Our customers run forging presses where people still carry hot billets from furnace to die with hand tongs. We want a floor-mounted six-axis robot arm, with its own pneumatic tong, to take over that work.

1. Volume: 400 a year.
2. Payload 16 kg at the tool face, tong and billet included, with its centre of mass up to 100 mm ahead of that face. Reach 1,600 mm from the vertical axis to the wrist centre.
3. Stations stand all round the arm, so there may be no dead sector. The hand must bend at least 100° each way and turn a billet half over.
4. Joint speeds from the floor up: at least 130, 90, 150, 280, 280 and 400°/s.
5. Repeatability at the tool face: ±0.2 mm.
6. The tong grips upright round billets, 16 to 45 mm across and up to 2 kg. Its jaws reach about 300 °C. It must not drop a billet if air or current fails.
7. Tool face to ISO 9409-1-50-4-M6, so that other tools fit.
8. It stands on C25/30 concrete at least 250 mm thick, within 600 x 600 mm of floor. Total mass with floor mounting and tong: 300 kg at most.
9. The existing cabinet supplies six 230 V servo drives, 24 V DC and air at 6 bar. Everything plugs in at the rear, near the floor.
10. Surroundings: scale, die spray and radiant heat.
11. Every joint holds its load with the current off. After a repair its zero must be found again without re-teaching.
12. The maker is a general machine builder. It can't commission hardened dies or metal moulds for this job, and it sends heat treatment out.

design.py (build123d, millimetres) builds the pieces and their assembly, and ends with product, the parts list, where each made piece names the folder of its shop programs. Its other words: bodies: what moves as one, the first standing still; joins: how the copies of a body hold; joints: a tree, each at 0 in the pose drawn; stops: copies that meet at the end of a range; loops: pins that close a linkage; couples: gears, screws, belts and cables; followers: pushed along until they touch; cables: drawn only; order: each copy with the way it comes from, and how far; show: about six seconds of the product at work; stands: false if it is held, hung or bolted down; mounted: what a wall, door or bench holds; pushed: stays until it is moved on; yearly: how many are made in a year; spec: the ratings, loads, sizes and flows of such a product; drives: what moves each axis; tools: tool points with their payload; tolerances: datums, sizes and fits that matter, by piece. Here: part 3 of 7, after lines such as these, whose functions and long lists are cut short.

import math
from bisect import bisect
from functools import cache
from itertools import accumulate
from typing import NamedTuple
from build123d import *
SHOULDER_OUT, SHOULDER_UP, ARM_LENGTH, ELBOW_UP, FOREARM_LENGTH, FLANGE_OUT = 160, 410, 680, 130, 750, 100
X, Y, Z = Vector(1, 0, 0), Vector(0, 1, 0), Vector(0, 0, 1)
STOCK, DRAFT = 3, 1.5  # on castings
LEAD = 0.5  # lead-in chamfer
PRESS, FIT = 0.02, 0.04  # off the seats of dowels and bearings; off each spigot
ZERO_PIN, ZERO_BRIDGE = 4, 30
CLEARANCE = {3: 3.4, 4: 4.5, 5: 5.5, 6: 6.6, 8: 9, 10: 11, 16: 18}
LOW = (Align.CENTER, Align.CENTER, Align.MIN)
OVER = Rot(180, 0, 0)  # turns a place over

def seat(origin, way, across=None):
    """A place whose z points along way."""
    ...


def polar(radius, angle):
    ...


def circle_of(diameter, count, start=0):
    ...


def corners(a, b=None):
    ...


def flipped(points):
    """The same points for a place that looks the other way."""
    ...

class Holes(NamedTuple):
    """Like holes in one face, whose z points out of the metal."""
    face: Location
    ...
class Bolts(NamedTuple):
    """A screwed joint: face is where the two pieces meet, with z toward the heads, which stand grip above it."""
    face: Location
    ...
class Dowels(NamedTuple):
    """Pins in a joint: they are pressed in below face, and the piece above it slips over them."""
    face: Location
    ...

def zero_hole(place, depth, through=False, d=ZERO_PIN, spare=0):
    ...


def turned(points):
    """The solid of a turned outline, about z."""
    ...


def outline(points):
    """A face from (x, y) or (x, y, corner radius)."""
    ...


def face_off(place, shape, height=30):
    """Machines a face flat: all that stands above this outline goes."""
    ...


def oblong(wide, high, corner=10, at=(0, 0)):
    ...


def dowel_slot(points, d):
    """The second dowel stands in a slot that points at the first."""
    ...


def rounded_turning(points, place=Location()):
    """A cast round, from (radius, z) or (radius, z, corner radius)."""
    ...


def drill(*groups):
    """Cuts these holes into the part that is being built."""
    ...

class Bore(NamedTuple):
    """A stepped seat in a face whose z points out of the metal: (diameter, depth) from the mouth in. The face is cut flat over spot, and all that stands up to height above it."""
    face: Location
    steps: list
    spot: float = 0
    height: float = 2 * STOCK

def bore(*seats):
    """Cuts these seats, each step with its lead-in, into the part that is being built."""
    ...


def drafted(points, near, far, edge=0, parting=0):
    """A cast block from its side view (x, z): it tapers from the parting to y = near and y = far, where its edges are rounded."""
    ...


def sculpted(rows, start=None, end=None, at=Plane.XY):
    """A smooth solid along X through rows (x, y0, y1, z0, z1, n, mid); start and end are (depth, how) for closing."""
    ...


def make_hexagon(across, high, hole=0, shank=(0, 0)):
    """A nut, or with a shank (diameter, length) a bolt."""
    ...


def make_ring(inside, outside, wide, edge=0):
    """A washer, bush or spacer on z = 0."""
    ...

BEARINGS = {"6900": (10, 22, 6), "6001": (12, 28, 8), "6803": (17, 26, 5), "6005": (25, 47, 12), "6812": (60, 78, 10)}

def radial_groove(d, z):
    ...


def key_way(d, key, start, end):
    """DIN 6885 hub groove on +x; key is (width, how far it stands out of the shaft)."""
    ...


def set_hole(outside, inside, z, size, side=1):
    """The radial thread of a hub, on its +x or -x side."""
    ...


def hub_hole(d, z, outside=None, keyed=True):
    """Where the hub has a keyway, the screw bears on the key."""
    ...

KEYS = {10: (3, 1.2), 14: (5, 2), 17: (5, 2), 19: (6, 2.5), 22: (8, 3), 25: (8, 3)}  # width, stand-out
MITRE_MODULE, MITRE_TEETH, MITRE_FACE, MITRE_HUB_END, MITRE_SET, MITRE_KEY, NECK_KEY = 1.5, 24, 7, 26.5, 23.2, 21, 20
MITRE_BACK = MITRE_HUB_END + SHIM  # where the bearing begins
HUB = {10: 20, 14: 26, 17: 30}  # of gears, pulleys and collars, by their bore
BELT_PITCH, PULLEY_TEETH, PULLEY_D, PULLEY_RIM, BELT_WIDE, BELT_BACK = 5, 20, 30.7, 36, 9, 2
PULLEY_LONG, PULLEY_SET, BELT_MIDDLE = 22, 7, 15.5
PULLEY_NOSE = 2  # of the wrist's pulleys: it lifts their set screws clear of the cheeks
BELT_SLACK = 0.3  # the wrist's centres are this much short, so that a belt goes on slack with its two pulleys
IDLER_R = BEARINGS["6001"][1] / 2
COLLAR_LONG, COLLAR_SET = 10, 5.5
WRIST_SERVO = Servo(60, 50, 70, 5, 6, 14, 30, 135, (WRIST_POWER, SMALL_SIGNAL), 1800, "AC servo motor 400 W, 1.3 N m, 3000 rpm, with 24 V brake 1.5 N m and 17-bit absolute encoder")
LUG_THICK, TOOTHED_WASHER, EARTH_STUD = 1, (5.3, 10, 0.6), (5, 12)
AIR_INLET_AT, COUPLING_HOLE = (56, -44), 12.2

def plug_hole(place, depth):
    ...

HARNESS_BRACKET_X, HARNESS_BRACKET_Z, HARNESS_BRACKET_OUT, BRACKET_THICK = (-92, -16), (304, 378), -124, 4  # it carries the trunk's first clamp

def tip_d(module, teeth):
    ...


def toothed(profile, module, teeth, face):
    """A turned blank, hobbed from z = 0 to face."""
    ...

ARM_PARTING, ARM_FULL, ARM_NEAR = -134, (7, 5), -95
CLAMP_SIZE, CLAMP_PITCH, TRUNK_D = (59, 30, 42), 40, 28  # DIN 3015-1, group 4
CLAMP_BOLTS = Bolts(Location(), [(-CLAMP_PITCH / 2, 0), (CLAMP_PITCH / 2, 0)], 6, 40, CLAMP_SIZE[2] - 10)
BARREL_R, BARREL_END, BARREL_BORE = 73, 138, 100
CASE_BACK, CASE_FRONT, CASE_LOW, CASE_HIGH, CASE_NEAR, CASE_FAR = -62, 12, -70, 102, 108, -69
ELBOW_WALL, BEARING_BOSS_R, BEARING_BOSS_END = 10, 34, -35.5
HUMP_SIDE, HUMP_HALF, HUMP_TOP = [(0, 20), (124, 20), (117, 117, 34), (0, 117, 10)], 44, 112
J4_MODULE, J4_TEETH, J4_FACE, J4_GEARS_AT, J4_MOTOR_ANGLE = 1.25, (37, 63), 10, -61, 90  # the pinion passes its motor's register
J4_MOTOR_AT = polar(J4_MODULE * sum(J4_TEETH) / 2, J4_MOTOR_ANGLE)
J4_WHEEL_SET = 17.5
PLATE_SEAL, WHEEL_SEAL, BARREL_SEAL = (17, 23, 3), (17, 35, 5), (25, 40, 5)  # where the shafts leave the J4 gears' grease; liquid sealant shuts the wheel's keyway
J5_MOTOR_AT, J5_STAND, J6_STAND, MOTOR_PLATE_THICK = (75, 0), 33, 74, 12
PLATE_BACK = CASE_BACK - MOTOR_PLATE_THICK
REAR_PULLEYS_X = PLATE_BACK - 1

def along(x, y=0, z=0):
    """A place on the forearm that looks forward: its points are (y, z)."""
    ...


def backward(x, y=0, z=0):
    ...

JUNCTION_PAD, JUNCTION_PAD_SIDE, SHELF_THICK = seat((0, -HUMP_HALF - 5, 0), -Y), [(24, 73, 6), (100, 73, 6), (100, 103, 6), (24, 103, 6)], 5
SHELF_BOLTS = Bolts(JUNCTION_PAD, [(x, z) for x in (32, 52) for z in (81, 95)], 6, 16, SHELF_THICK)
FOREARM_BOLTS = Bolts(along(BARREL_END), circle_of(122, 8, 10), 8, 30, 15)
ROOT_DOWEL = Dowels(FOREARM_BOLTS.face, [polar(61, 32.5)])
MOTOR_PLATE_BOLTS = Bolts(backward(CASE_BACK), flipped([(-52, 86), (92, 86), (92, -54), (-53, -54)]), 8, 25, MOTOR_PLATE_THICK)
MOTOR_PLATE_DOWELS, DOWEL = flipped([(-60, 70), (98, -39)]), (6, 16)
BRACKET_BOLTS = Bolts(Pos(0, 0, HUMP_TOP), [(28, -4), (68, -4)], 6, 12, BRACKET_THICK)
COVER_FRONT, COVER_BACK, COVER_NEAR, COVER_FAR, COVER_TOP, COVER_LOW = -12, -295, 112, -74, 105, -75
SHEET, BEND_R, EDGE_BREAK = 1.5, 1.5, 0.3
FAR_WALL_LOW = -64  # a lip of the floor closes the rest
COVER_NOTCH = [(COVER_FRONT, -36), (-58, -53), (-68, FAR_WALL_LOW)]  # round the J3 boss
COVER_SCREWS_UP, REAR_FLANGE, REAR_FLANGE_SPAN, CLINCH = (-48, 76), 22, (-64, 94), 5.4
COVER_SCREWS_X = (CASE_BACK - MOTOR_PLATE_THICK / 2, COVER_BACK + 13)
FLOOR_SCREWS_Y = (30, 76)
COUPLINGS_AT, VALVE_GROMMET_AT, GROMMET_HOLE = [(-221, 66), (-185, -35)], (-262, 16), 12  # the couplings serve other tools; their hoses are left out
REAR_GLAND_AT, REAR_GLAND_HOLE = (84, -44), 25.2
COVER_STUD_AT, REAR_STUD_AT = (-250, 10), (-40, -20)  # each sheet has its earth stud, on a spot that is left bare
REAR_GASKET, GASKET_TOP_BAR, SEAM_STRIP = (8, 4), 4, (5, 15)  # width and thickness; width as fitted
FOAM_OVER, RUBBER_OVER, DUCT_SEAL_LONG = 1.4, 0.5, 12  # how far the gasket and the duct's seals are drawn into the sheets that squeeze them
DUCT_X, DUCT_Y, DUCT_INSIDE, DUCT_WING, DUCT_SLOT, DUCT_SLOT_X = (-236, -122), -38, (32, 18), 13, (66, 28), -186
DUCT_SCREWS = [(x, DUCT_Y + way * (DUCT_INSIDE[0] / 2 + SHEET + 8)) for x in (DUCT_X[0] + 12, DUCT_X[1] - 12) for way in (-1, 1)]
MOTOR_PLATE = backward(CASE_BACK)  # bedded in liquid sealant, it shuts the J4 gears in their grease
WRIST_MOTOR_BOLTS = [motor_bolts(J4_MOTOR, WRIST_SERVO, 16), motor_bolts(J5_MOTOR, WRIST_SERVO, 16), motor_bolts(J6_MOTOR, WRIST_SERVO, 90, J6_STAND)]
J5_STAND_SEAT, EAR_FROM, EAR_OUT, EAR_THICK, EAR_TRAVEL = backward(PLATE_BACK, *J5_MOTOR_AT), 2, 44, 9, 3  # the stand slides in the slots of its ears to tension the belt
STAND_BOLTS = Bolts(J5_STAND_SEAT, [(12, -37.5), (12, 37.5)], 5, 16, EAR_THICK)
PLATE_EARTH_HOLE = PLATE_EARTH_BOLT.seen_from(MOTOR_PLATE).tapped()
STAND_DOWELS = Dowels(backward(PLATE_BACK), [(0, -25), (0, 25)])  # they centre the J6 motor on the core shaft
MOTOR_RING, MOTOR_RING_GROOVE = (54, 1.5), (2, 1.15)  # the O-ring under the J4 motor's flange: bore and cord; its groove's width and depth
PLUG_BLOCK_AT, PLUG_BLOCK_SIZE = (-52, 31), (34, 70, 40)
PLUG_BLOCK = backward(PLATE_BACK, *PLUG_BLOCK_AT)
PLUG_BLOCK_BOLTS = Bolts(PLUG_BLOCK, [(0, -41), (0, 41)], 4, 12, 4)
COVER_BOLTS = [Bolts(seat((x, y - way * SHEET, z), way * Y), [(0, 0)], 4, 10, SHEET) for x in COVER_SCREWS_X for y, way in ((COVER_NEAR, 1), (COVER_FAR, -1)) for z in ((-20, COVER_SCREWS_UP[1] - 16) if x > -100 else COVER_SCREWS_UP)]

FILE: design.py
FLOOR_BOLTS = Bolts(seat((COVER_SCREWS_X[0], 0, COVER_LOW + SHEET), -Z), flipped([(0, y) for y in FLOOR_SCREWS_Y]), 4, 10, SHEET)
DUCT_BOLTS = Bolts(Pos(0, 0, COVER_TOP), DUCT_SCREWS, 4, 10, SHEET)
SNAP_GROOVE_D, SNAP_GROOVE_WIDE, SNAP_GROOVE_AT = 27, 1.1, 2  # for a snap ring SB 26, which keeps the J5 shaft's rear bearing in its seat
SNAP_RING = (SNAP_GROOVE_D, 1.75, 1, 4)  # outside, width, thickness, gap
J5_BEARING_SUNK = 3.5  # it floats between its shoulder and the ring as the forearm warms
MOTOR_PLATE_BORES = [Bore(OVER, [(BEARINGS["6803"][1] - PRESS / 2, J5_BEARING_SUNK + BEARINGS["6803"][2]), (PLATE_SEAL[1], MOTOR_PLATE_THICK)]), Bore(Pos(J4_MOTOR_AT[0], -J4_MOTOR_AT[1], MOTOR_PLATE_THICK), [(WRIST_SERVO.spigot, MOTOR_PLATE_THICK)])]
MOTOR_PLATE_HOLES = [h.seen_from(MOTOR_PLATE) for h in (MOTOR_PLATE_BOLTS.clear(), *[b.tapped(MOTOR_PLATE_THICK) for b in (*WRIST_MOTOR_BOLTS[::2], STAND_BOLTS, PLUG_BLOCK_BOLTS)], *[b.tapped() for b in (*COVER_BOLTS[:4], FLOOR_BOLTS)])] + [Holes(OVER, flipped(MOTOR_PLATE_DOWELS[:1]), DOWEL[0] + PRESS, MOTOR_PLATE_THICK, "ream")]


def motor_plate_outline():
    return oblong(COVER_NEAR - COVER_FAR - 2 * SHEET, COVER_TOP - COVER_LOW - 2 * SHEET, 3, ((COVER_NEAR + COVER_FAR) / 2, -(COVER_TOP + COVER_LOW) / 2))


def make_motor_plate():
    with BuildPart() as plate:
        extrude(motor_plate_outline(), MOTOR_PLATE_THICK)
        bore(*MOTOR_PLATE_BORES)
        with Locations((0, 0, SNAP_GROOVE_AT)):
            Cylinder(SNAP_GROOVE_D / 2, SNAP_GROOVE_WIDE, align=LOW, mode=Mode.SUBTRACT)
        extrude(dowel_slot(MOTOR_PLATE_DOWELS, DOWEL[0]), DOWEL[1] / 2 + 1, dir=Z, mode=Mode.SUBTRACT)
        wide, deep = MOTOR_RING_GROOVE
        add(make_ring(sum(MOTOR_RING) - wide, sum(MOTOR_RING) + wide, deep).moved(MOTOR_PLATE_BORES[1].face * OVER), mode=Mode.SUBTRACT)
        drill(*MOTOR_PLATE_HOLES, PLATE_EARTH_HOLE, STAND_DOWELS.tight().seen_from(MOTOR_PLATE))
    return plate.part


STAND_GAP, STAND_DECK = 39, 8


def stand_bore(high):
    return Bore(Pos(0, 0, high), [(WRIST_SERVO.spigot, WRIST_SERVO.pilot + 1), (STAND_GAP - 1, STAND_DECK)])


STAND_SECTION = oblong(WRIST_SERVO.side, WRIST_SERVO.side, 2)
J5_STAND_HOLES = WRIST_MOTOR_BOLTS[1].seen_from(J5_STAND_SEAT).tapped()
J6_STAND_HOLES = Holes(Pos(0, 0, J6_STAND), WRIST_SERVO.holes, CLEARANCE[WRIST_SERVO.screw], J6_STAND)
J6_STAND_DOWEL_HOLES = STAND_DOWELS.slip().seen_from(STAND_DOWELS.face)


def stand_bridge(high):
    """Leaves two legs; the belt and the key for the set screws pass between them."""
    Box(2 * WRIST_SERVO.side, STAND_GAP, high - STAND_DECK, align=LOW, mode=Mode.SUBTRACT)
    bore(stand_bore(high))


def stand_foot():
    half = WRIST_SERVO.side / 2
    return outline([(x, way * y, radius) for way in (-1, 1) for x, y, radius in [(-half, half, 2), (EAR_FROM, half, 8.5), (EAR_FROM, EAR_OUT, 4), (half, EAR_OUT, 4)][::-way]])


def ear_slots():
    with BuildSketch(mode=Mode.PRIVATE) as slots:
        with Locations(*STAND_BOLTS.points):
            SlotCenterToCenter(EAR_TRAVEL, CLEARANCE[STAND_BOLTS.size])
    return slots.sketch


def make_j5_motor_stand():
    with BuildPart() as stand:
        extrude(STAND_SECTION, J5_STAND)
        extrude(stand_foot(), EAR_THICK)
        extrude(ear_slots(), EAR_THICK, mode=Mode.SUBTRACT)
        stand_bridge(J5_STAND)
        drill(J5_STAND_HOLES)
    return stand.part


def make_j6_motor_stand():
    with BuildPart() as stand:
        extrude(STAND_SECTION, J6_STAND)
        stand_bridge(J6_STAND)
        drill(J6_STAND_HOLES, J6_STAND_DOWEL_HOLES)
    return stand.part


COUPLING_X, COUPLING_LONG, COUPLING_D, COUPLING_SETS = -99, 30, 25, (5, 25)
COUPLING_HOLES = [hub_hole(d, z, COUPLING_D) for d, z in zip((10, 14), COUPLING_SETS)]


def make_jaw_coupling():
    with BuildPart() as coupling:
        add(turned([(10, 0), (COUPLING_D, 0, LEAD), (COUPLING_D, 10), (COUPLING_D - 1, 10), (COUPLING_D - 1, 20), (COUPLING_D, 20), (COUPLING_D, COUPLING_LONG, LEAD), (14, COUPLING_LONG), (14, 18), (0, 18), (0, 12.5), (10, 12.5)]))
        key_way(10, KEYS[10], 0, 12.5)
        key_way(14, KEYS[14], 18, COUPLING_LONG)
        drill(*COUPLING_HOLES)
    return coupling.part


def make_plug_block():
    with BuildPart() as block:
        extrude(oblong(*PLUG_BLOCK_SIZE[:2], 3), PLUG_BLOCK_SIZE[2])
        extrude(oblong(14, 92, 4), PLUG_BLOCK_BOLTS.grip)
        drill(PLUG_BLOCK_BOLTS.seen_from(PLUG_BLOCK).clear())
    return block.part


def sheet_section(path, thick=SHEET, radius=BEND_R):
    """The section of a bent sheet from the outline of its middle plane."""
    with BuildSketch(mode=Mode.PRIVATE) as section:
        with BuildLine() as middle:
            FilletPolyline(*path, radius=radius + thick / 2)
        trace(line_width=thick)
    return section.sketch


def cut_rims(sheet):
    """The edges between a sheet's two skins and the cut face of its outline."""
    cuts = [f for f in sheet.faces().filter_by(GeomType.PLANE) if any(abs(e.length - SHEET) < 0.01 for e in f.edges())]
    edges = [e for f in cuts for e in f.edges()]
    return [e for e in edges if sum(e.is_same(other) for other in edges) == 1]


def punch(place, shape, deep=4):
    extrude(shape.moved(place * Pos(0, 0, deep / 2)), deep * 1.5, dir=-Plane(place).z_dir, mode=Mode.SUBTRACT)


def discs(points, d):
    with BuildSketch(mode=Mode.PRIVATE) as holes:
        with Locations(*points):
            Circle(d / 2)
    return holes.sketch


def cover_side_cuts(near):
    """What is cut from a side wall, in (x, z)."""
    screws = [(b.face.position.X, b.face.position.Z) for b in COVER_BOLTS if (b.face.position.Y > 0) == near]
    return [discs(screws, CLEARANCE[4]), *([discs(COUPLINGS_AT, COUPLING_HOLE), discs([VALVE_GROMMET_AT], GROMMET_HOLE)] if near else [discs([COVER_STUD_AT], EARTH_STUD[0]), outline([*COVER_NOTCH, (COVER_BACK - 5, FAR_WALL_LOW), (COVER_BACK - 5, COVER_LOW - 5), (COVER_FRONT + 5, COVER_LOW - 5), (COVER_FRONT + 5, COVER_NOTCH[0][1])])])]


def cover_top_cuts():
    return [discs(DUCT_SCREWS, CLINCH), oblong(*DUCT_SLOT, DUCT_SLOT[1] / 2 - 1, (DUCT_SLOT_X, DUCT_Y))]

def make_motor_cover():
    near, far, top = COVER_NEAR - SHEET / 2, COVER_FAR + SHEET / 2, COVER_TOP - SHEET / 2
    with BuildPart() as cover:
        extrude(sheet_section([(far, COVER_LOW), (far, top), (near, top), (near, COVER_LOW)]).moved(along(COVER_BACK)), COVER_FRONT - COVER_BACK, dir=X)
        for y, is_near in ((COVER_NEAR - SHEET, True), (COVER_FAR, False)):
            for cut in cover_side_cuts(is_near):
                punch(seat((0, y, 0), -Y), cut)
        for cut in cover_top_cuts():
            punch(Pos(0, 0, COVER_TOP), cut)
        chamfer(cut_rims(cover.part), EDGE_BREAK)
    return cover.part


REAR_SPAN, REAR_TOP, RELIEF, RELIEF_DEEP = (COVER_FAR + SHEET + 0.5, COVER_NEAR - SHEET - 0.5), COVER_TOP - SHEET - BEND_R, 2, 5.5
LIP_X, LIP_TOP = (COVER_BACK + 8, CASE_BACK), FAR_WALL_LOW - 0.5


def rear_cuts():
    """What is cut from the rear wall, in (y, z)."""
    return [discs([REAR_GLAND_AT], REAR_GLAND_HOLE), discs([REAR_STUD_AT], EARTH_STUD[0])]


def floor_cuts():
    """And from the floor, in (x, y)."""
    return [discs([(COVER_SCREWS_X[0], y) for y in FLOOR_SCREWS_Y], CLEARANCE[4])]


def lip_relief():
    return outline([(x, COVER_FAR + way * RELIEF_DEEP) for x, way in ((LIP_X[0] - RELIEF, -1), (CASE_BACK, -1), (CASE_BACK, 1), (LIP_X[0] - RELIEF, 1))])


def make_rear_panel():
    back, low = COVER_BACK + SHEET / 2, COVER_LOW + SHEET / 2
    near, far = COVER_NEAR - 1.5 * SHEET, COVER_FAR + 1.5 * SHEET
    with BuildPart() as panel:
        extrude(sheet_section([(back, REAR_TOP), (back, low), (CASE_BACK, low)]).moved(seat((0, REAR_SPAN[0], 0), -Y)), REAR_SPAN[1] - REAR_SPAN[0], dir=Y)
        for y in (COVER_NEAR, COVER_FAR):
            punch(along(COVER_BACK + SHEET), outline([(y + way * RELIEF_DEEP, z) for way, z in ((-1, REAR_FLANGE_SPAN[0] - RELIEF), (1, REAR_FLANGE_SPAN[0] - RELIEF), (1, REAR_FLANGE_SPAN[1] + RELIEF), (-1, REAR_FLANGE_SPAN[1] + RELIEF))]))
        punch(Pos(0, 0, COVER_LOW + SHEET), lip_relief())
        for y, way in ((near, -1), (far, 1)):
            extrude(sheet_section([(COVER_BACK + REAR_FLANGE, y), (back, y), (back, y + way * 8)]).moved(Pos(0, 0, REAR_FLANGE_SPAN[0])), REAR_FLANGE_SPAN[1] - REAR_FLANGE_SPAN[0], dir=Z)
            punch(seat((0, y, 0), -Y), discs([(COVER_SCREWS_X[1], z) for z in COVER_SCREWS_UP], CLINCH))
        extrude(sheet_section([(COVER_FAR + SHEET / 2, LIP_TOP), (COVER_FAR + SHEET / 2, low), (COVER_FAR + 8, low)]).moved(along(LIP_X[0])), LIP_X[1] - LIP_X[0], dir=X)
        for cut in rear_cuts():
            punch(along(COVER_BACK + SHEET), cut)
        for cut in floor_cuts():
            punch(Pos(0, 0, COVER_LOW + SHEET), cut)
        chamfer([e for e in cut_rims(panel.part) if e.length > REAR_FLANGE], EDGE_BREAK)  # the brush does not reach into the reliefs
    return panel.part


def make_cable_duct():
    half, top, low = (DUCT_INSIDE[0] + SHEET) / 2, DUCT_INSIDE[1] + SHEET / 2, SHEET / 2
    wing = half + SHEET / 2 + DUCT_WING
    with BuildPart() as duct:
        extrude(sheet_section([(-wing, low), (-half, low), (-half, top), (half, top), (half, low), (wing, low)]).moved(along(DUCT_X[0])), DUCT_X[1] - DUCT_X[0], dir=X)
        punch(Pos(0, -DUCT_Y, SHEET), discs(DUCT_SCREWS, CLEARANCE[4]))
    return duct.part


def make_duct_seal(cables):
    """It shuts an end of the duct, and is bedded in adhesive sealant."""
    wide, high = DUCT_INSIDE
    with BuildPart() as seal:
        extrude(oblong(wide + 2 * RUBBER_OVER, high + 2 * RUBBER_OVER, 1), DUCT_SEAL_LONG)
        drill(*[Holes(Pos(0, 0, DUCT_SEAL_LONG), [(y, 0)], d, DUCT_SEAL_LONG) for d, y in cables.items()])
    return seal.part


def rear_gasket_outline():
    """In (y, z). It is stuck on the rear wall, between its flanges, and its rim presses on the cover."""
    near, far, low, top = COVER_NEAR - SHEET, COVER_FAR + SHEET, COVER_LOW + SHEET, COVER_TOP - SHEET
    start, end = REAR_FLANGE_SPAN
    steps = [(FOAM_OVER, low), (FOAM_OVER, start), (-SHEET, start), (-SHEET, end), (FOAM_OVER, end), (FOAM_OVER, top + FOAM_OVER, BEND_R + SHEET)]
    under, over = low + REAR_GASKET[0], top - GASKET_TOP_BAR
    with BuildSketch(mode=Mode.PRIVATE) as flat:
        add(outline([(y + way * out, *rest) for y, way in ((near, 1), (far, -1)) for out, *rest in steps[::way]]))
        add(oblong(near - far - 2 * REAR_GASKET[0], over - under, 5, ((near + far) / 2, (under + over) / 2)), mode=Mode.SUBTRACT)
    return flat.sketch


def make_rear_gasket():
    with BuildPart() as gasket:
        extrude(rear_gasket_outline(), REAR_GASKET[1])
    return gasket.part


SEAM_FROM, SEAM_OVER = COVER_BACK + SHEET + REAR_GASKET[1], 0.5  # the strips stand on the floor and lean on the walls, behind the seams
SEAMS = [along(SEAM_FROM, y + way * (SHEET + SEAM_STRIP[0] / 2 - SEAM_OVER), COVER_LOW + SHEET + SEAM_STRIP[1] / 2) for y, way in ((COVER_NEAR, -1), (COVER_FAR, 1))]


def make_seam_strip():
    with BuildPart() as strip:
        Box(*SEAM_STRIP, PLATE_BACK - SEAM_FROM, align=LOW)
    return strip.part


def make_clinch_nut():
    return turned([(4, -0.9), (CLINCH, -0.9), (CLINCH, 0), (7.9, 0), (7.9, 2), (4, 2)])


def make_clinch_stud(d, length):
    """Its head lies flush in the sheet."""
    return turned([(0, 0), (d, 0), (d, length, 0.6), (0, length)])


def make_grommet(long, wide):
    """For a hole of that size in the sheet between z = -SHEET and 0."""
    slot = lambda grow: oblong(long + grow, wide + grow, (wide + grow) / 2 - 1) if long > wide else discs([(0, 0)], wide + grow)
    with BuildPart() as grommet:
        extrude(slot(0), -SHEET)
        extrude(slot(4), 1.2)
        extrude(Plane.XY.offset(-SHEET) * slot(4), -1.2)
        extrude(slot(-6), 5, both=True, mode=Mode.SUBTRACT)
    return grommet.part


def make_gland(size, high):
    """A bulkhead body: its thread passes the sheet below z = 0."""
    with BuildPart() as gland:
        add(make_hexagon(size + 5, 5, 0, (size, 9)))
        add(rounded_turning([(0, 5), (size / 2 + 3, 5), (size / 2 + 3, high, size / 5), (0, high)]))
        drill(Holes(Pos(0, 0, high), [(0, 0)], size / 2, 3, "flat", False))
    return gland.part


# The bracket on the elbow's crown, with the tong's valve
BRACKET_X, BRACKET_Y, BRACKET_TOP = (8, 122), (-48, 8), 150
VALVE, VALVE_SIZE = seat((28, BRACKET_Y[0] + BRACKET_THICK, 139), Y), (70, 34, 22)
VALVE_PORTS = [seat((VALVE_SIZE[0] / 2, y, VALVE_SIZE[2] / 2), X) for y in (-11, 0, 11)]  # the supply, then the two outlets
VALVE_BOLTS = Bolts(VALVE, [(-10, 0), (18, 0)], 4, 25, VALVE_SIZE[2] - 1)
BRACKET_HOLES = VALVE_BOLTS.tapped(BRACKET_THICK)


def make_valve_bracket():
    y, z = BRACKET_Y[0] + BRACKET_THICK / 2, HUMP_TOP + BRACKET_THICK / 2
    with BuildPart() as bracket:
        extrude(sheet_section([(BRACKET_Y[1], z), (y, z), (y, BRACKET_TOP)], BRACKET_THICK, BRACKET_THICK).moved(along(BRACKET_X[0])), BRACKET_X[1] - BRACKET_X[0], dir=X)
        drill(BRACKET_BOLTS.clear(), BRACKET_HOLES)
    return bracket.part


def make_valve():
    long, high, wide = VALVE_SIZE
    with BuildPart() as valve:
        extrude(oblong(long, high, 3), wide)
        extrude(oblong(34, 28, 4, (-long / 2 - 16, 1)), wide)
        extrude(oblong(22, 20, 3, (-long / 2 - 42, -2)), wide)
        for place in VALVE_PORTS:
            add(turned([(0, 0), (10, 0), (10, 11, 1), (6, 11), (6, 3), (0, 3)]).moved(place))
        drill(VALVE_BOLTS.seen_from(VALVE).clear(VALVE_SIZE[2] - VALVE_BOLTS.grip))
    return valve.part


# The harness's junction box stands on a steel angle on the far side of the crown. A clamp on the angle's shelf takes the trunk's pull, so that the gland only seals
JUNCTION_X, JUNCTION_UP, JUNCTION_SIZE = 98, 109, (76, 76, 42)
SHELF_REAR, SHELF_UP, SHELF_OUT, JUNCTION_GLAND = 22, 70, -152, (38, 20)
JUNCTION = JUNCTION_PAD * Pos(JUNCTION_X, JUNCTION_UP, SHELF_THICK)
JUNCTION_BOLTS = Bolts(JUNCTION, corners(56), 5, 16, 11.5)
SHELF_CLAMP = Pos(JUNCTION_X, SHELF_OUT + CLAMP_SIZE[1] / 2 + 2, SHELF_UP)
TRUNK_END = JUNCTION * Pos(0, SHELF_UP + CLAMP_SIZE[2] / 2 - JUNCTION_UP, JUNCTION_SIZE[2] + JUNCTION_GLAND[1])
SHELF_HOLES = [SHELF_BOLTS.clear(), JUNCTION_BOLTS.tapped(SHELF_THICK), CLAMP_BOLTS._replace(face=SHELF_CLAMP).tapped(SHELF_THICK)]
SHELF_FRONT, SHELF_TOP = JUNCTION_X + JUNCTION_SIZE[0] / 2, JUNCTION_UP + JUNCTION_SIZE[1] / 2


def junction_legs():
    """The upright in (x, z), and the shelf in (x, y), which is cut back for the lower arm."""
    low, wall, box, clamp = SHELF_UP - SHELF_THICK, JUNCTION_PAD.position.Y, JUNCTION_X - JUNCTION_SIZE[0] / 2, JUNCTION_X - CLAMP_SIZE[0] / 2
    return (outline([(SHELF_REAR, low), (SHELF_FRONT, low), (SHELF_FRONT, SHELF_TOP, 12), (box, SHELF_TOP, 12), (SHELF_REAR, JUNCTION_UP, 12)]),
            outline([(SHELF_REAR, wall), (SHELF_FRONT, wall), (SHELF_FRONT, SHELF_OUT, 12), (clamp, SHELF_OUT, 5), (clamp, ARM_NEAR + 5, 12), (SHELF_REAR, wall - 25, 5)]))


def make_junction_bracket():
    y, z, (upright, shelf) = JUNCTION_PAD.position.Y - SHELF_THICK / 2, SHELF_UP - SHELF_THICK / 2, junction_legs()
    with BuildPart() as bracket:
        extrude(upright.moved(JUNCTION_PAD), 2 * SHELF_THICK, dir=-Y)
        extrude(shelf.moved(Pos(0, 0, SHELF_UP)), SHELF_THICK, dir=-Z)
        extrude(sheet_section([(y, SHELF_TOP), (y, z), (SHELF_OUT, z)], SHELF_THICK, SHELF_THICK).moved(along(SHELF_REAR)), SHELF_FRONT - SHELF_REAR, dir=X, mode=Mode.INTERSECT)
        drill(*SHELF_HOLES)
    return bracket.part


def make_junction_box():
    d, long = JUNCTION_GLAND
    with BuildPart() as box:
        extrude(oblong(*JUNCTION_SIZE[:2], 12), JUNCTION_SIZE[2])
        fillet(box.edges().group_by(Axis.Z)[0] + box.edges().group_by(Axis.Z)[-1], 4)
        add(turned([(0, -long - 4), (d, -long - 4), (d, -8, 1), (d - 3, -8), (d - 3, 0, 2), (0, 0)]).moved(JUNCTION.inverse() * TRUNK_END))
        drill(JUNCTION_BOLTS.seen_from(JUNCTION).clear(JUNCTION_SIZE[2] - JUNCTION_BOLTS.grip))
    return box.part


# ---------------------------------------------------------------- forearm and J4: turned pieces whose z is the forearm's x
TUBE_D, TUBE_BORE, TUBE_END_D, TUBE_X, TUBE_SPIGOT = 92, 68, 90, (191, 436), 14
COLLAR_D, COLLAR_X = 126, (462, 494)
J4_UNIT_X, J4_UNIT_D, J4_UNIT_FLANGE, J4_UNIT_LONG, J4_UNIT_SET = 470, 85, 110, 34, -17
FLANGE_BORE = 92
TUBE_BOLTS = [Bolts(place, circle_of(79, 8, 32.5 * way), 6, 25, 12) for place, way in ((backward(TUBE_X[0]), -1), (along(TUBE_X[1]), 1))]
COLLAR_BOLTS = Bolts(backward(COLLAR_X[0]), flipped(circle_of(110, 8, 22.5)), 6, 25, 14)
J4_CASE_BOLTS = Bolts(backward(J4_UNIT_X), circle_of(72, 8, 0), 5, 16, 6.5)
TUBE_DOWELS, NOSE_DOWEL = [Dowels(b.face, [polar(39.5, 10 * way)]) for b, way in zip(TUBE_BOLTS, (-1, 1))], Dowels(COLLAR_BOLTS.face, [(55, 0)])
J4_ZERO_X = 480
FOREARM = along(0)
ROOT_PROFILE = [(FLANGE_BORE, BARREL_END - 5, LEAD), (BARREL_BORE - FIT, BARREL_END - 5, LEAD), (BARREL_BORE - FIT, BARREL_END), (2 * BARREL_R, BARREL_END, LEAD), (2 * BARREL_R, BARREL_END + 16), (2 * BARREL_R - 6, BARREL_END + 28), (TUBE_D + 6, TUBE_X[0] + TUBE_SPIGOT), (TUBE_END_D, TUBE_X[0] + TUBE_SPIGOT, LEAD), (TUBE_END_D, TUBE_X[0]), (TUBE_BORE, TUBE_X[0], LEAD), (TUBE_BORE, TUBE_X[0] - 12, LEAD), (FLANGE_BORE, TUBE_X[0] - 12)]
NOSE_PROFILE = [(TUBE_END_D, TUBE_X[1] - TUBE_SPIGOT, LEAD), (TUBE_D + 5, TUBE_X[1] - TUBE_SPIGOT), (COLLAR_D - 6, COLLAR_X[0] - 14), (COLLAR_D, COLLAR_X[0] - 6), (COLLAR_D, COLLAR_X[0], LEAD), (FLANGE_BORE, COLLAR_X[0], LEAD), (FLANGE_BORE, TUBE_X[1] + 12), (TUBE_BORE, TUBE_X[1] + 12, LEAD), (TUBE_BORE, TUBE_X[1], LEAD), (TUBE_END_D, TUBE_X[1])]
TUBE_PROFILE = [(TUBE_BORE, TUBE_X[0]), (TUBE_END_D - FIT, TUBE_X[0], LEAD), (TUBE_END_D - FIT, TUBE_X[0] + TUBE_SPIGOT + 1), (TUBE_D, TUBE_X[0] + TUBE_SPIGOT + 2), (TUBE_D, TUBE_X[1] - TUBE_SPIGOT - 2), (TUBE_END_D - FIT, TUBE_X[1] - TUBE_SPIGOT - 1), (TUBE_END_D - FIT, TUBE_X[1], LEAD), (TUBE_BORE, TUBE_X[1])]
COLLAR_PROFILE = [(44, COLLAR_X[0] - 4, LEAD), (FLANGE_BORE - FIT, COLLAR_X[0] - 4, LEAD), (FLANGE_BORE - FIT, COLLAR_X[0]), (COLLAR_D, COLLAR_X[0], LEAD), (COLLAR_D, COLLAR_X[1], 1), (J4_UNIT_FLANGE + 2, COLLAR_X[1], LEAD), (J4_UNIT_FLANGE + 2, COLLAR_X[1] - 7), (J4_UNIT_D, COLLAR_X[1] - 7, LEAD), (J4_UNIT_D, J4_UNIT_X), (44, J4_UNIT_X, LEAD)]
ROOT_HOLES = [h.seen_from(FOREARM) for h in (FOREARM_BOLTS.clear(TUBE_X[0] + TUBE_SPIGOT - BARREL_END - FOREARM_BOLTS.grip), TUBE_BOLTS[0].clear(), ROOT_DOWEL.slip(), TUBE_DOWELS[0].slip())]
NOSE_HOLES = [h.seen_from(FOREARM) for h in (COLLAR_BOLTS.clear(COLLAR_X[0] - TUBE_X[1] + TUBE_SPIGOT - COLLAR_BOLTS.grip), TUBE_BOLTS[1].clear(), TUBE_DOWELS[1].slip(), NOSE_DOWEL.slip())]
TUBE_HOLES = [h.seen_from(FOREARM) for b, dowel in zip(TUBE_BOLTS, TUBE_DOWELS) for h in (b.tapped(), dowel.tight())]
COLLAR_HOLES = [h.seen_from(FOREARM) for h in (COLLAR_BOLTS.tapped(), J4_CASE_BOLTS.clear(5.5), NOSE_DOWEL.tight(), zero_hole(Pos(J4_ZERO_X, 0, COLLAR_D / 2), 6))]


def turned_and_drilled(profile, holes):
    with BuildPart() as piece:
        add(turned(profile))
        drill(*holes)
    return piece.part


def make_forearm_root():
    return turned_and_drilled(ROOT_PROFILE, ROOT_HOLES)


def make_forearm_tube():
    return turned_and_drilled(TUBE_PROFILE, TUBE_HOLES)


def make_forearm_nose():
    return turned_and_drilled(NOSE_PROFILE, NOSE_HOLES)


def make_j4_housing():
    return turned_and_drilled(COLLAR_PROFILE, COLLAR_HOLES)


J4_SHAFT_D, J4_WHEEL_HUB, J4_PINION_LONG, J4_PINION_SET = 25, 42, 20, 14
J4_WHEEL_LONG = BEARING_BOSS_END - J4_GEARS_AT - 0.5
J4_PINION_PROFILE = [(14, 0, 0.4), (tip_d(J4_MODULE, J4_TEETH[0]), 0, 0.4), (tip_d(J4_MODULE, J4_TEETH[0]), J4_FACE, 0.4), (HUB[14], J4_FACE), (HUB[14], J4_PINION_LONG, LEAD), (14, J4_PINION_LONG, 0.4)]
J4_WHEEL_PROFILE = [(J4_SHAFT_D, WHEEL_SEAL[2], 0.4), WHEEL_SEAL[1:], (WHEEL_SEAL[1], 0, 0.4), (tip_d(J4_MODULE, J4_TEETH[1]), 0, 0.4), (tip_d(J4_MODULE, J4_TEETH[1]), J4_FACE - 1, 0.4), (J4_WHEEL_HUB, J4_FACE - 1), (J4_WHEEL_HUB, J4_WHEEL_LONG - 1, LEAD), (31, J4_WHEEL_LONG - 1), (31, J4_WHEEL_LONG), (J4_SHAFT_D, J4_WHEEL_LONG, 0.4)]
J4_PINION_HOLE, J4_WHEEL_HOLE = set_hole(HUB[14], WRIST_SERVO.shaft, J4_PINION_SET, 4, -1), set_hole(J4_WHEEL_HUB, J4_SHAFT_D, J4_WHEEL_SET, 4)
J4_PINION_TURN = Rot(0, 0, J4_MOTOR_ANGLE + 180 - (90 - J4_MOTOR_ANGLE) * J4_TEETH[1] / J4_TEETH[0] + 180 / J4_TEETH[0])
J4_WHEEL, J4_PINION = seat((J4_GEARS_AT + 0.5, 0, 0), X, Z), along(J4_GEARS_AT, *J4_MOTOR_AT) * J4_PINION_TURN
J4_ROTOR = along(PLATE_BACK, *J4_MOTOR_AT) * J4_PINION_TURN


def make_j4_pinion():
    with BuildPart() as pinion:
        add(toothed(J4_PINION_PROFILE, J4_MODULE, J4_TEETH[0], J4_FACE))
        key_way(14, KEYS[14], 0, J4_PINION_LONG)
        drill(J4_PINION_HOLE)
    return pinion.part


def make_j4_wheel():
    with BuildPart() as wheel:
        add(toothed(J4_WHEEL_PROFILE, J4_MODULE, J4_TEETH[1], J4_FACE - 1))
        key_way(J4_SHAFT_D, KEYS[J4_SHAFT_D], 0, J4_WHEEL_LONG)
        drill(J4_WHEEL_HOLE)
    return wheel.part


# ---------------------------------------------------------------- wrist
# Its rows: along it, half its width, half its height, how full the section is.
WRIST_ROWS = [(-230, 44, 44, 2), (-212, 46, 46, 2.1), (-192, 56, 53, 2.7), (-160, 66, 58, 3.6), (-125, 68, 59, 4), (-90, 68, 55, 4.4), (-52, 68, 52, 5), (56, 68, 56, 5)]
CHEEK_IN, CHEEK_OUT, THROAT = 42, 54, -83
WRIST_SEAT = J4_UNIT_X + J4_UNIT_LONG - FOREARM_LENGTH
WRIST_SKIRT, WRIST_FLANGE_END = COLLAR_X[1] + 2 - FOREARM_LENGTH, -224
J5_APEX, J6_APEX = BELT_SLACK - 150, BELT_SLACK - 125  # where the cross shafts lie
WRIST_ROOM = [(-182, -46, 12), (-97, -43, 12), (-97, 43, 12), (-182, 46, 12)]
CARTRIDGE_D, CARTRIDGE_SPIGOT, CARTRIDGE_LONG, CARTRIDGE_FLANGE = 40, 19, 23, 58
CARTRIDGE_SPAN, CARTRIDGE_RING = 21.5, 10  # over both bearings; where the O-ring lies on the spigot
CARTRIDGE_BOLTS = Bolts(Pos(0, 0, CARTRIDGE_SPIGOT), circle_of(49, 3, 0), 4, 12, CARTRIDGE_LONG - CARTRIDGE_SPIGOT)
SHAFT_CAP_D, SHAFT_CAP_HIGH, SHAFT_CAP_FLANGE, SHAFT_CAP_WALL = 28, 12, 4, 2  # over the core shaft's end in the fork
SHAFT_CAP_BOLTS = CARTRIDGE_BOLTS._replace(length=16, grip=CARTRIDGE_BOLTS.grip + SHAFT_CAP_FLANGE)
J5_UNIT_Y, J5_UNIT_D, J5_UNIT_FLANGE, J5_OUT_D, J5_OUT = -50, 72, 90, 68, 24
HOUSING_R, HOUSING_SHOULDER, HOUSING_END = 40, 34, 72
J6_UNIT_X, J6_UNIT_D, J6_UNIT_FLANGE, J6_OUT_D, J6_OUT, J6_UNIT_RING = 60, 58, 73, 52, 14, -16
HALF_TOOTH = Rot(0, 0, 180 / MITRE_TEETH)

# Each mitre gear's frame: at its apex, z toward its hub. They run in semi-fluid grease, which half fills their two rooms. Each room has a filler on top and a drain below;
# a lip seal shuts it at every shaft, and an O-ring at every spigot. All
J5_DRIVE, J6_DRIVE = seat((J5_APEX, 0, 0), -X, -Y), seat((J6_APEX, 0, 0), X, -Y)
J5_CROSS, J6_CROSS = seat((J5_APEX, 0, 0), -Y, Z), seat((J6_APEX, 0, 0), Y, Z)
BEND_CROSS, J6_INPUT = seat((0, 0, 0), Y, X), seat((0, 0, 0), X, Z)
BACK = Pos(0, 0, MITRE_BACK)
OUTBOARD = Pos(0, 0, MITRE_BACK + CARTRIDGE_SPAN)  # where a pulley or collar meets the outer bearing
PULLEY_SEAT = OUTBOARD * Pos(0, 0, PULLEY_NOSE)
BELT_Y = PULLEY_SEAT.position.Z + BELT_MIDDLE
CARTRIDGES = [J5_CROSS * BACK, J6_CROSS * BACK, J6_DRIVE * BACK * Rot(0, 0, 90)]
NECK_CARTRIDGE = J5_DRIVE * BACK
J4_UNIT, J5_UNIT, J6_UNIT = seat((J4_UNIT_X, 0, 0), X, Z), seat((0, J5_UNIT_Y, 0), Y, X), along(J6_UNIT_X)
J4_OUT_BOLTS = Bolts(backward(WRIST_SEAT), circle_of(98, 8, 22.5), 5, 20, 10)
J5_CASE_BOLTS = Bolts(J5_UNIT * OVER, circle_of(81, 8, 0), 4, 14, 6)
J5_OUT_BOLTS = Bolts(J5_UNIT * Pos(0, 0, J5_OUT), [polar(27, way * a) for way in (-1, 1) for a in (72, 115, 158)], 5, 20, 13)
TRUNNION_BOLTS = Bolts(BEND_CROSS * Pos(0, 0, HOUSING_R), [polar(24.5, a) for a in (35, -35, 136.5, -136.5)], 4, 16, 9)
J6_CASE_BOLTS = Bolts(J6_UNIT, circle_of(66, 8, 22.5), 3, 12, 6)
FLANGE_BOLTS = Bolts(along(J6_UNIT_X + J6_OUT), circle_of(42, 4, 22.5), 4, 25, 18)
FLANGE_DOWEL = Dowels(FLANGE_BOLTS.face * OVER, [polar(21, -157.5)])
WRIST_PLUGS = [seat((-160, 0, -58), -Z), Pos(-114, 0, 58)]
HOUSING_PLUGS, HOUSING_WEB = [seat((24, 0, way * HOUSING_R), way * Z) for way in (-1, 1)], 5  # the web keeps the grease from the J5 reducer's screws
J5_ZERO_AT, J6_ZERO_X = (29, 34.5), 52

# The side covers, drawn in (x, z) from their seats outward
NEAR_COVER, FAR_COVER = seat((0, CHEEK_OUT, 0), Y), seat((0, -CHEEK_OUT, 0), -Y)
NEAR_COVER_HIGH, FAR_COVER_HIGH, COVER_EDGE, COVER_SKIN = 24, 34, 8, 4
NEAR_COVER_SHAPE, FAR_COVER_SHAPE = (-160, 52, 49, 26), (-181, 53, 53, 36)  # its rear end, half its height there, its front radius, its rear corners
NEAR_COVER_BOLTS = Bolts(NEAR_COVER, [(-72, 0), (-90, 24.5), (-90, -24.5), (-104, 39), (-104, -39)], 4, 25, 16)
FAR_COVER_BOLTS = Bolts(FAR_COVER, [(x, way * z) for x, z in ((-52, 38), (-106, 39), (-160, 34)) for way in (-1, 1)], 4, 25, 16)
COVER_PLUG, BELT_ROOM_R, ISLAND_R = Pos(-35, 0, NEAR_COVER_HIGH), 20, 5.5  # the plug shuts the port by which the belt is checked

# Under each cover a ball bearing on an eccentric presses the belt in, takes up its slack and stretches it by 0.3 mm
IDLER_THROW, IDLER_FOOT, IDLER_FLATS, IDLER_WIDE = 2.5, 20, 17, BEARINGS["6001"][2]
BELT_UP = BELT_Y - CHEEK_OUT
IDLER_UP, IDLER_HIGH = BELT_UP - IDLER_WIDE / 2, BELT_UP + IDLER_WIDE / 2
J5_IDLER, J6_IDLER = [(x, PULLEY_D / 2 + BELT_BACK + IDLER_R - push) for x, push in ((-78, 8), (-45, 7))]
IDLERS = [FAR_COVER * Pos(J5_IDLER), NEAR_COVER * Pos(J6_IDLER)]
IDLER_BOLT = Bolts(Location(), [(IDLER_THROW, 0)], 4, 25, IDLER_HIGH)
IDLER_PROFILE = [(0, 0), (IDLER_FOOT, 0, LEAD), (IDLER_FOOT, IDLER_UP - 1, LEAD), (15, IDLER_UP - 1), (15, IDLER_UP), (BEARINGS["6001"][0] + PRESS / 2, IDLER_UP), (BEARINGS["6001"][0] + PRESS / 2, IDLER_HIGH, LEAD), (0, IDLER_HIGH)]


def make_eccentric():
    with BuildPart() as eccentric:
        add(turned(IDLER_PROFILE))
        Box(2 * IDLER_FOOT, IDLER_FLATS, IDLER_HIGH, align=LOW, mode=Mode.INTERSECT)
        drill(IDLER_BOLT.clear())
    return eccentric.part


def cartridge_bore(place, deep, spot=0):
    return Bore(place * Pos(0, 0, CARTRIDGE_SPIGOT + deep), [(CARTRIDGE_FLANGE + 2, deep)] * (deep > 0) + [(CARTRIDGE_D, deep + CARTRIDGE_SPIGOT + 2)], spot)


CHEEK_SINK = CHEEK_OUT - MITRE_BACK - CARTRIDGE_SPIGOT
WRIST_BORES = {
    "near": [cartridge_bore(CARTRIDGES[1], CHEEK_SINK), Bore(NEAR_COVER, [(BEARINGS["6812"][1] - PRESS, BEARINGS["6812"][2]), (J5_UNIT_D + 2, 16)])],
    "far": [cartridge_bore(CARTRIDGES[0], CHEEK_SINK), Bore(FAR_COVER, [(J5_UNIT_FLANGE + 1, CHEEK_OUT + J5_UNIT_Y), (J5_UNIT_D, 16)])],
    "front": [cartridge_bore(CARTRIDGES[2], 0, CARTRIDGE_FLANGE + 4)],
    "rear": [Bore(backward(WRIST_SKIRT), [(J4_UNIT_FLANGE, WRIST_SEAT - WRIST_SKIRT)], COLLAR_D + 10, 10), cartridge_bore(NECK_CARTRIDGE, NECK_CARTRIDGE.position.X - CARTRIDGE_SPIGOT - WRIST_SEAT)],
}
WRIST_SIDE_END = -215
WRIST_SIDES = [(place, oblong(290, 140, 10, (WRIST_SIDE_END + 145, 0))) for place in (NEAR_COVER, FAR_COVER)]
ALL_CARTRIDGE_BOLTS = [b._replace(face=place * b.face) for b, place in zip((CARTRIDGE_BOLTS, CARTRIDGE_BOLTS, SHAFT_CAP_BOLTS, CARTRIDGE_BOLTS), (*CARTRIDGES, NECK_CARTRIDGE))]
WRIST_HOLES = [J4_OUT_BOLTS.tapped(), J5_CASE_BOLTS.tapped(11), *[b.tapped() for b in ALL_CARTRIDGE_BOLTS], NEAR_COVER_BOLTS.tapped(15)._replace(points=NEAR_COVER_BOLTS.points[:1]), NEAR_COVER_BOLTS.tapped()._replace(points=NEAR_COVER_BOLTS.points[1:]),
               FAR_COVER_BOLTS.tapped(15)._replace(points=FAR_COVER_BOLTS.points[:2]), FAR_COVER_BOLTS.tapped()._replace(points=FAR_COVER_BOLTS.points[2:]), *[IDLER_BOLT._replace(face=place).tapped(15) for place in IDLERS],
               zero_hole(seat((J5_ZERO_AT[0], CHEEK_OUT, J5_ZERO_AT[1]), Y), CHEEK_OUT - CHEEK_IN, True)]
WRIST_PORTS = [*[plug_hole(place * Pos(0, 0, 1), 17) for place in WRIST_PLUGS], *[zero_hole(Rot(turn, 0, 0) * Pos(J4_ZERO_X + ZERO_BRIDGE - FOREARM_LENGTH, 0, COLLAR_D / 2 - 0.5), 6) for turn in (0, -90)]]  # the second checks a quarter turn


@cache
def wrist_skin():
    side, lean = CHEEK_OUT + STOCK - 1, 70 * math.tan(math.radians(DRAFT))
    with BuildPart(mode=Mode.PRIVATE) as skin:
        add(sculpted([(x, -w, w, -h, h, n, 0) for x, w, h, n in WRIST_ROWS], None, (WRIST_ROWS[-1][2], "y")))
        extrude(outline([(side, -70), (side + lean, 0), (side, 70), (-side, 70), (-side - lean, 0), (-side, -70)]).moved(along(-260)), 340, dir=X, mode=Mode.INTERSECT)
        with BuildPart(mode=Mode.SUBTRACT) as fork:
            for way in (-1, 1):
                extrude(oblong(200, 2 * CHEEK_IN, 5, (THROAT + 100, 0)), way * 70, taper=-1)
        add(rounded_turning([(0, WRIST_SKIRT - STOCK - 3), (COLLAR_D / 2 - 0.5, WRIST_SKIRT - 2), (COLLAR_D / 2 - 0.5, WRIST_FLANGE_END - 3, 8), (43, WRIST_FLANGE_END + 4), (0, WRIST_FLANGE_END + 4)], along(0)))
        nose = CARTRIDGES[2].position.X + CARTRIDGE_SPIGOT + 2
        add(rounded_turning([(0, THROAT - 4), (CARTRIDGE_FLANGE / 2 + 3, THROAT - 4), (CARTRIDGE_FLANGE / 2 + 1, nose), (0, nose + 1.5)], along(0)))
    return skin.part


@cache
def wrist_room():
    hole = CARTRIDGE_D / 2 - STOCK
    with BuildPart(mode=Mode.PRIVATE) as room:
        add(drafted(WRIST_ROOM, 32, -32, 8))
        add(rounded_turning([(0, WRIST_SKIRT - 8), (CARTRIDGE_FLANGE / 2 - 2, WRIST_SKIRT - 8), (CARTRIDGE_FLANGE / 2 - 2, -199, 3), (hole, -199), (hole, THROAT + 10), (0, THROAT + 10)], along(0)))
    return room.part


def make_wrist_body():
    with BuildPart() as wrist:
        add(wrist_skin())
        add(wrist_room(), mode=Mode.SUBTRACT)
        for side in WRIST_SIDES:
            face_off(*side, 6)
        bore(*[b for group in WRIST_BORES.values() for b in group])
        drill(*WRIST_HOLES, *WRIST_PORTS)
    return wrist.part


def cover_outline(rear, half, front, corner):
    with BuildSketch(mode=Mode.PRIVATE) as shape:
        Circle(front)
        add(outline([(rear, -half, corner), (-100, -half, 200), (-50, 3 - front, 200), (0, -front), (0, front), (-50, front - 3, 200), (-100, half, 200), (rear, half, corner)]))
    return shape.sketch


def belt_room(apex, idler, island=False):
    with BuildSketch(mode=Mode.PRIVATE) as room:
        with Locations((apex / 2, 0)):
            SlotCenterToCenter(-apex, 2 * BELT_ROOM_R - 1)
        with Locations((idler[0] + IDLER_THROW, idler[1])):
            Circle(IDLER_R + IDLER_THROW + 1)
        if island:
            with Locations(NEAR_COVER_BOLTS.points[0]):
                Circle(ISLAND_R, mode=Mode.SUBTRACT)
    return room.sketch


NEAR_COVER_HOLES = [NEAR_COVER_BOLTS.seen_from(NEAR_COVER).clear(NEAR_COVER_HIGH - NEAR_COVER_BOLTS.grip), plug_hole(COVER_PLUG, COVER_SKIN)]
FAR_COVER_HOLES = [FAR_COVER_BOLTS.seen_from(FAR_COVER).clear(FAR_COVER_HIGH - FAR_COVER_BOLTS.grip)]

NEAR_COVER_RELIEFS = [Bore(OVER, [(BEARINGS["6812"][1] - 5, 1.5)]), Bore(Pos(J6_APEX, 0) * OVER, [(CARTRIDGE_FLANGE + 2, 1.5)])]
FAR_COVER_RELIEFS = [Bore(OVER, [(J5_UNIT_FLANGE + 3, 8)]), Bore(Pos(J5_APEX, 0) * OVER, [(CARTRIDGE_FLANGE - 1, 1.5)])]


def side_cover(shape, high, room, reliefs, holes):
    with BuildPart() as cover:
        extrude(cover_outline(*shape), high)
        fillet(cover.edges().group_by(Axis.Z)[-1], COVER_EDGE)
        extrude(room, high - COVER_SKIN, mode=Mode.SUBTRACT)
        bore(*reliefs)
        drill(*holes)
    return cover.part


def make_near_cover():
    return side_cover(NEAR_COVER_SHAPE, NEAR_COVER_HIGH, belt_room(J6_APEX, J6_IDLER, True), NEAR_COVER_RELIEFS, NEAR_COVER_HOLES)


def make_far_cover():
    return side_cover(FAR_COVER_SHAPE, FAR_COVER_HIGH, belt_room(J5_APEX, J5_IDLER), FAR_COVER_RELIEFS, FAR_COVER_HOLES)


# Each gear shaft runs in a cartridge: a sealed bearing from each end against a land, and a lip seal in the land. All
CARTRIDGE_SEALS = {"6900": (10, 19, 7), "6803": (17, 23, 3)}


def cartridge_profile(number, flange=CARTRIDGE_FLANGE, spigot=CARTRIDGE_SPIGOT, long=CARTRIDGE_LONG):
    seat_d, wide, land = BEARINGS[number][1] - PRESS / 2, BEARINGS[number][2], CARTRIDGE_SEALS[number][1]
    mouth = [(30, long), (30, CARTRIDGE_LONG)] if long > CARTRIDGE_LONG else []
    return [(seat_d, 0, LEAD), (CARTRIDGE_D - FIT, 0, LEAD), (CARTRIDGE_D - FIT, spigot), (flange, spigot, 0.3), (flange, long, LEAD), *mouth,
            (seat_d, CARTRIDGE_LONG, LEAD), (seat_d, CARTRIDGE_SPAN - wide), (land, CARTRIDGE_SPAN - wide), (land, wide, 0.3), (seat_d, wide)]


def bearing_pair(place, number):
    return [place, place * Pos(0, 0, CARTRIDGE_SPAN - BEARINGS[number][2])]


def seal_place(place, number):
    return place * Pos(0, 0, (CARTRIDGE_SPAN + CARTRIDGE_SEALS[number][2]) / 2) * OVER


TRUNNION_PROFILE = cartridge_profile("6900", BEARINGS["6812"][0], HOUSING_R - MITRE_BACK, CHEEK_OUT - MITRE_BACK)
TRUNNION_HOLES = [TRUNNION_BOLTS.seen_from(BEND_CROSS * BACK).clear(CHEEK_OUT - HOUSING_R - TRUNNION_BOLTS.grip)]


def grooved_cartridge(profile, holes):
    with BuildPart() as cartridge:
        add(turned(profile))
        radial_groove(CARTRIDGE_D, CARTRIDGE_RING)
        drill(*holes)
    return cartridge.part


def make_cartridge(number):
    return grooved_cartridge(cartridge_profile(number), [CARTRIDGE_BOLTS.clear()])


def make_trunnion():
    return grooved_cartridge(TRUNNION_PROFILE, TRUNNION_HOLES)


SHAFT_CAP_ROOM = (SHAFT_CAP_D - 2 * SHAFT_CAP_WALL, SHAFT_CAP_HIGH - SHAFT_CAP_WALL)
SHAFT_CAP_PROFILE = [(SHAFT_CAP_ROOM[0], 0, LEAD), (CARTRIDGE_FLANGE, 0, 0.3), (CARTRIDGE_FLANGE, SHAFT_CAP_FLANGE, LEAD), (SHAFT_CAP_D, SHAFT_CAP_FLANGE), (SHAFT_CAP_D, SHAFT_CAP_HIGH, 1), (0, SHAFT_CAP_HIGH), (0, SHAFT_CAP_ROOM[1]), SHAFT_CAP_ROOM]
SHAFT_CAP_HOLES = Holes(Pos(0, 0, SHAFT_CAP_FLANGE), SHAFT_CAP_BOLTS.points, CLEARANCE[SHAFT_CAP_BOLTS.size], SHAFT_CAP_FLANGE)


def make_shaft_cap():
    return turned_and_drilled(SHAFT_CAP_PROFILE, [SHAFT_CAP_HOLES])


class Shaft(NamedTuple):
    """Ground bar or tube along z, with a key seat on +x for each hub, and a flat there for each collar."""
    d: int
    bore: float
    start: float
    end: float
    keys: tuple
    flats: tuple = ()
    mouths: tuple = ()  # diameter and depth of a seat in its start and in its end; behind each lies the seat of a steady bush


# The core shaft runs in three oil-filled bushes in the J5 shaft: one in its rear mouth, and a steady in a reamed seat deep in from each end.
# That leaves it 420 mm free, and the pair's first critical speed is 5400 rpm or more, against the 4300 of the faster. A lip seal shuts the front mouth. All
FLAT_LONG, BUSH, STEADY_BUSH, CORE_SEAL = 6, (10, 13, 8), (10, 12, 10), (10, 14, 3)
STEADY_DEEP = 140
STEADY_STEPS = [(STEADY_BUSH[1] + 0.2, STEADY_DEEP - STEADY_BUSH[2] - 1), (STEADY_BUSH[1] - 1.5 * PRESS, STEADY_DEEP + 1), (STEADY_BUSH[1] - 0.2, STEADY_DEEP + 4)]  # its way in, its seat, the reamer's pilot
J4_SHAFT = Shaft(J4_SHAFT_D, 19, J4_GEARS_AT + 1 + WHEEL_SEAL[2], J4_UNIT_X - 3, (J4_GEARS_AT + J4_WHEEL_SET, J4_UNIT_X + J4_UNIT_SET + 3))
J5_SHAFT = Shaft(17, 11.4, REAR_PULLEYS_X - PULLEY_LONG - FOREARM_LENGTH, J5_APEX - 8, (REAR_PULLEYS_X - PULLEY_SET + 1 - FOREARM_LENGTH, J5_APEX - NECK_KEY), (J5_APEX - OUTBOARD.position.Z - COLLAR_SET,), ((BUSH[1] - 1.5 * PRESS, BUSH[2] + 0.5), (CORE_SEAL[1], CORE_SEAL[2] + 0.5)))
CORE_SHAFT = Shaft(10, 0, COUPLING_X - 12 - FOREARM_LENGTH, J6_APEX + OUTBOARD.position.Z + COLLAR_LONG, (COUPLING_X - COUPLING_SETS[0] - FOREARM_LENGTH, J6_APEX + MITRE_KEY), (J6_APEX + OUTBOARD.position.Z + COLLAR_SET,))
CROSS_SHAFT = Shaft(10, 0, 14, PULLEY_SEAT.position.Z + PULLEY_LONG - 0.5, (MITRE_KEY, PULLEY_SEAT.position.Z + PULLEY_SET))
STEADIES = [Pos(0, 0, J5_SHAFT.start + STEADY_DEEP) * OVER, Pos(0, 0, J5_SHAFT.end - STEADY_DEEP)]  # each looks at its mouth


def shaft_mouth(s, k):
    """The outline of a shaft's start (0) or end (1), from its face in."""
    z, inward = ((s.start, 1), (s.end, -1))[k]
    if not s.mouths:
        return [(s.bore, z)]
    steps = [s.mouths[k], *STEADY_STEPS, (s.bore, None)]
    return [(steps[0][0], z, 0.3), *[(d, z + inward * deep) for (wide, deep), (narrow, _) in zip(steps, steps[1:]) for d in (wide, narrow)]]
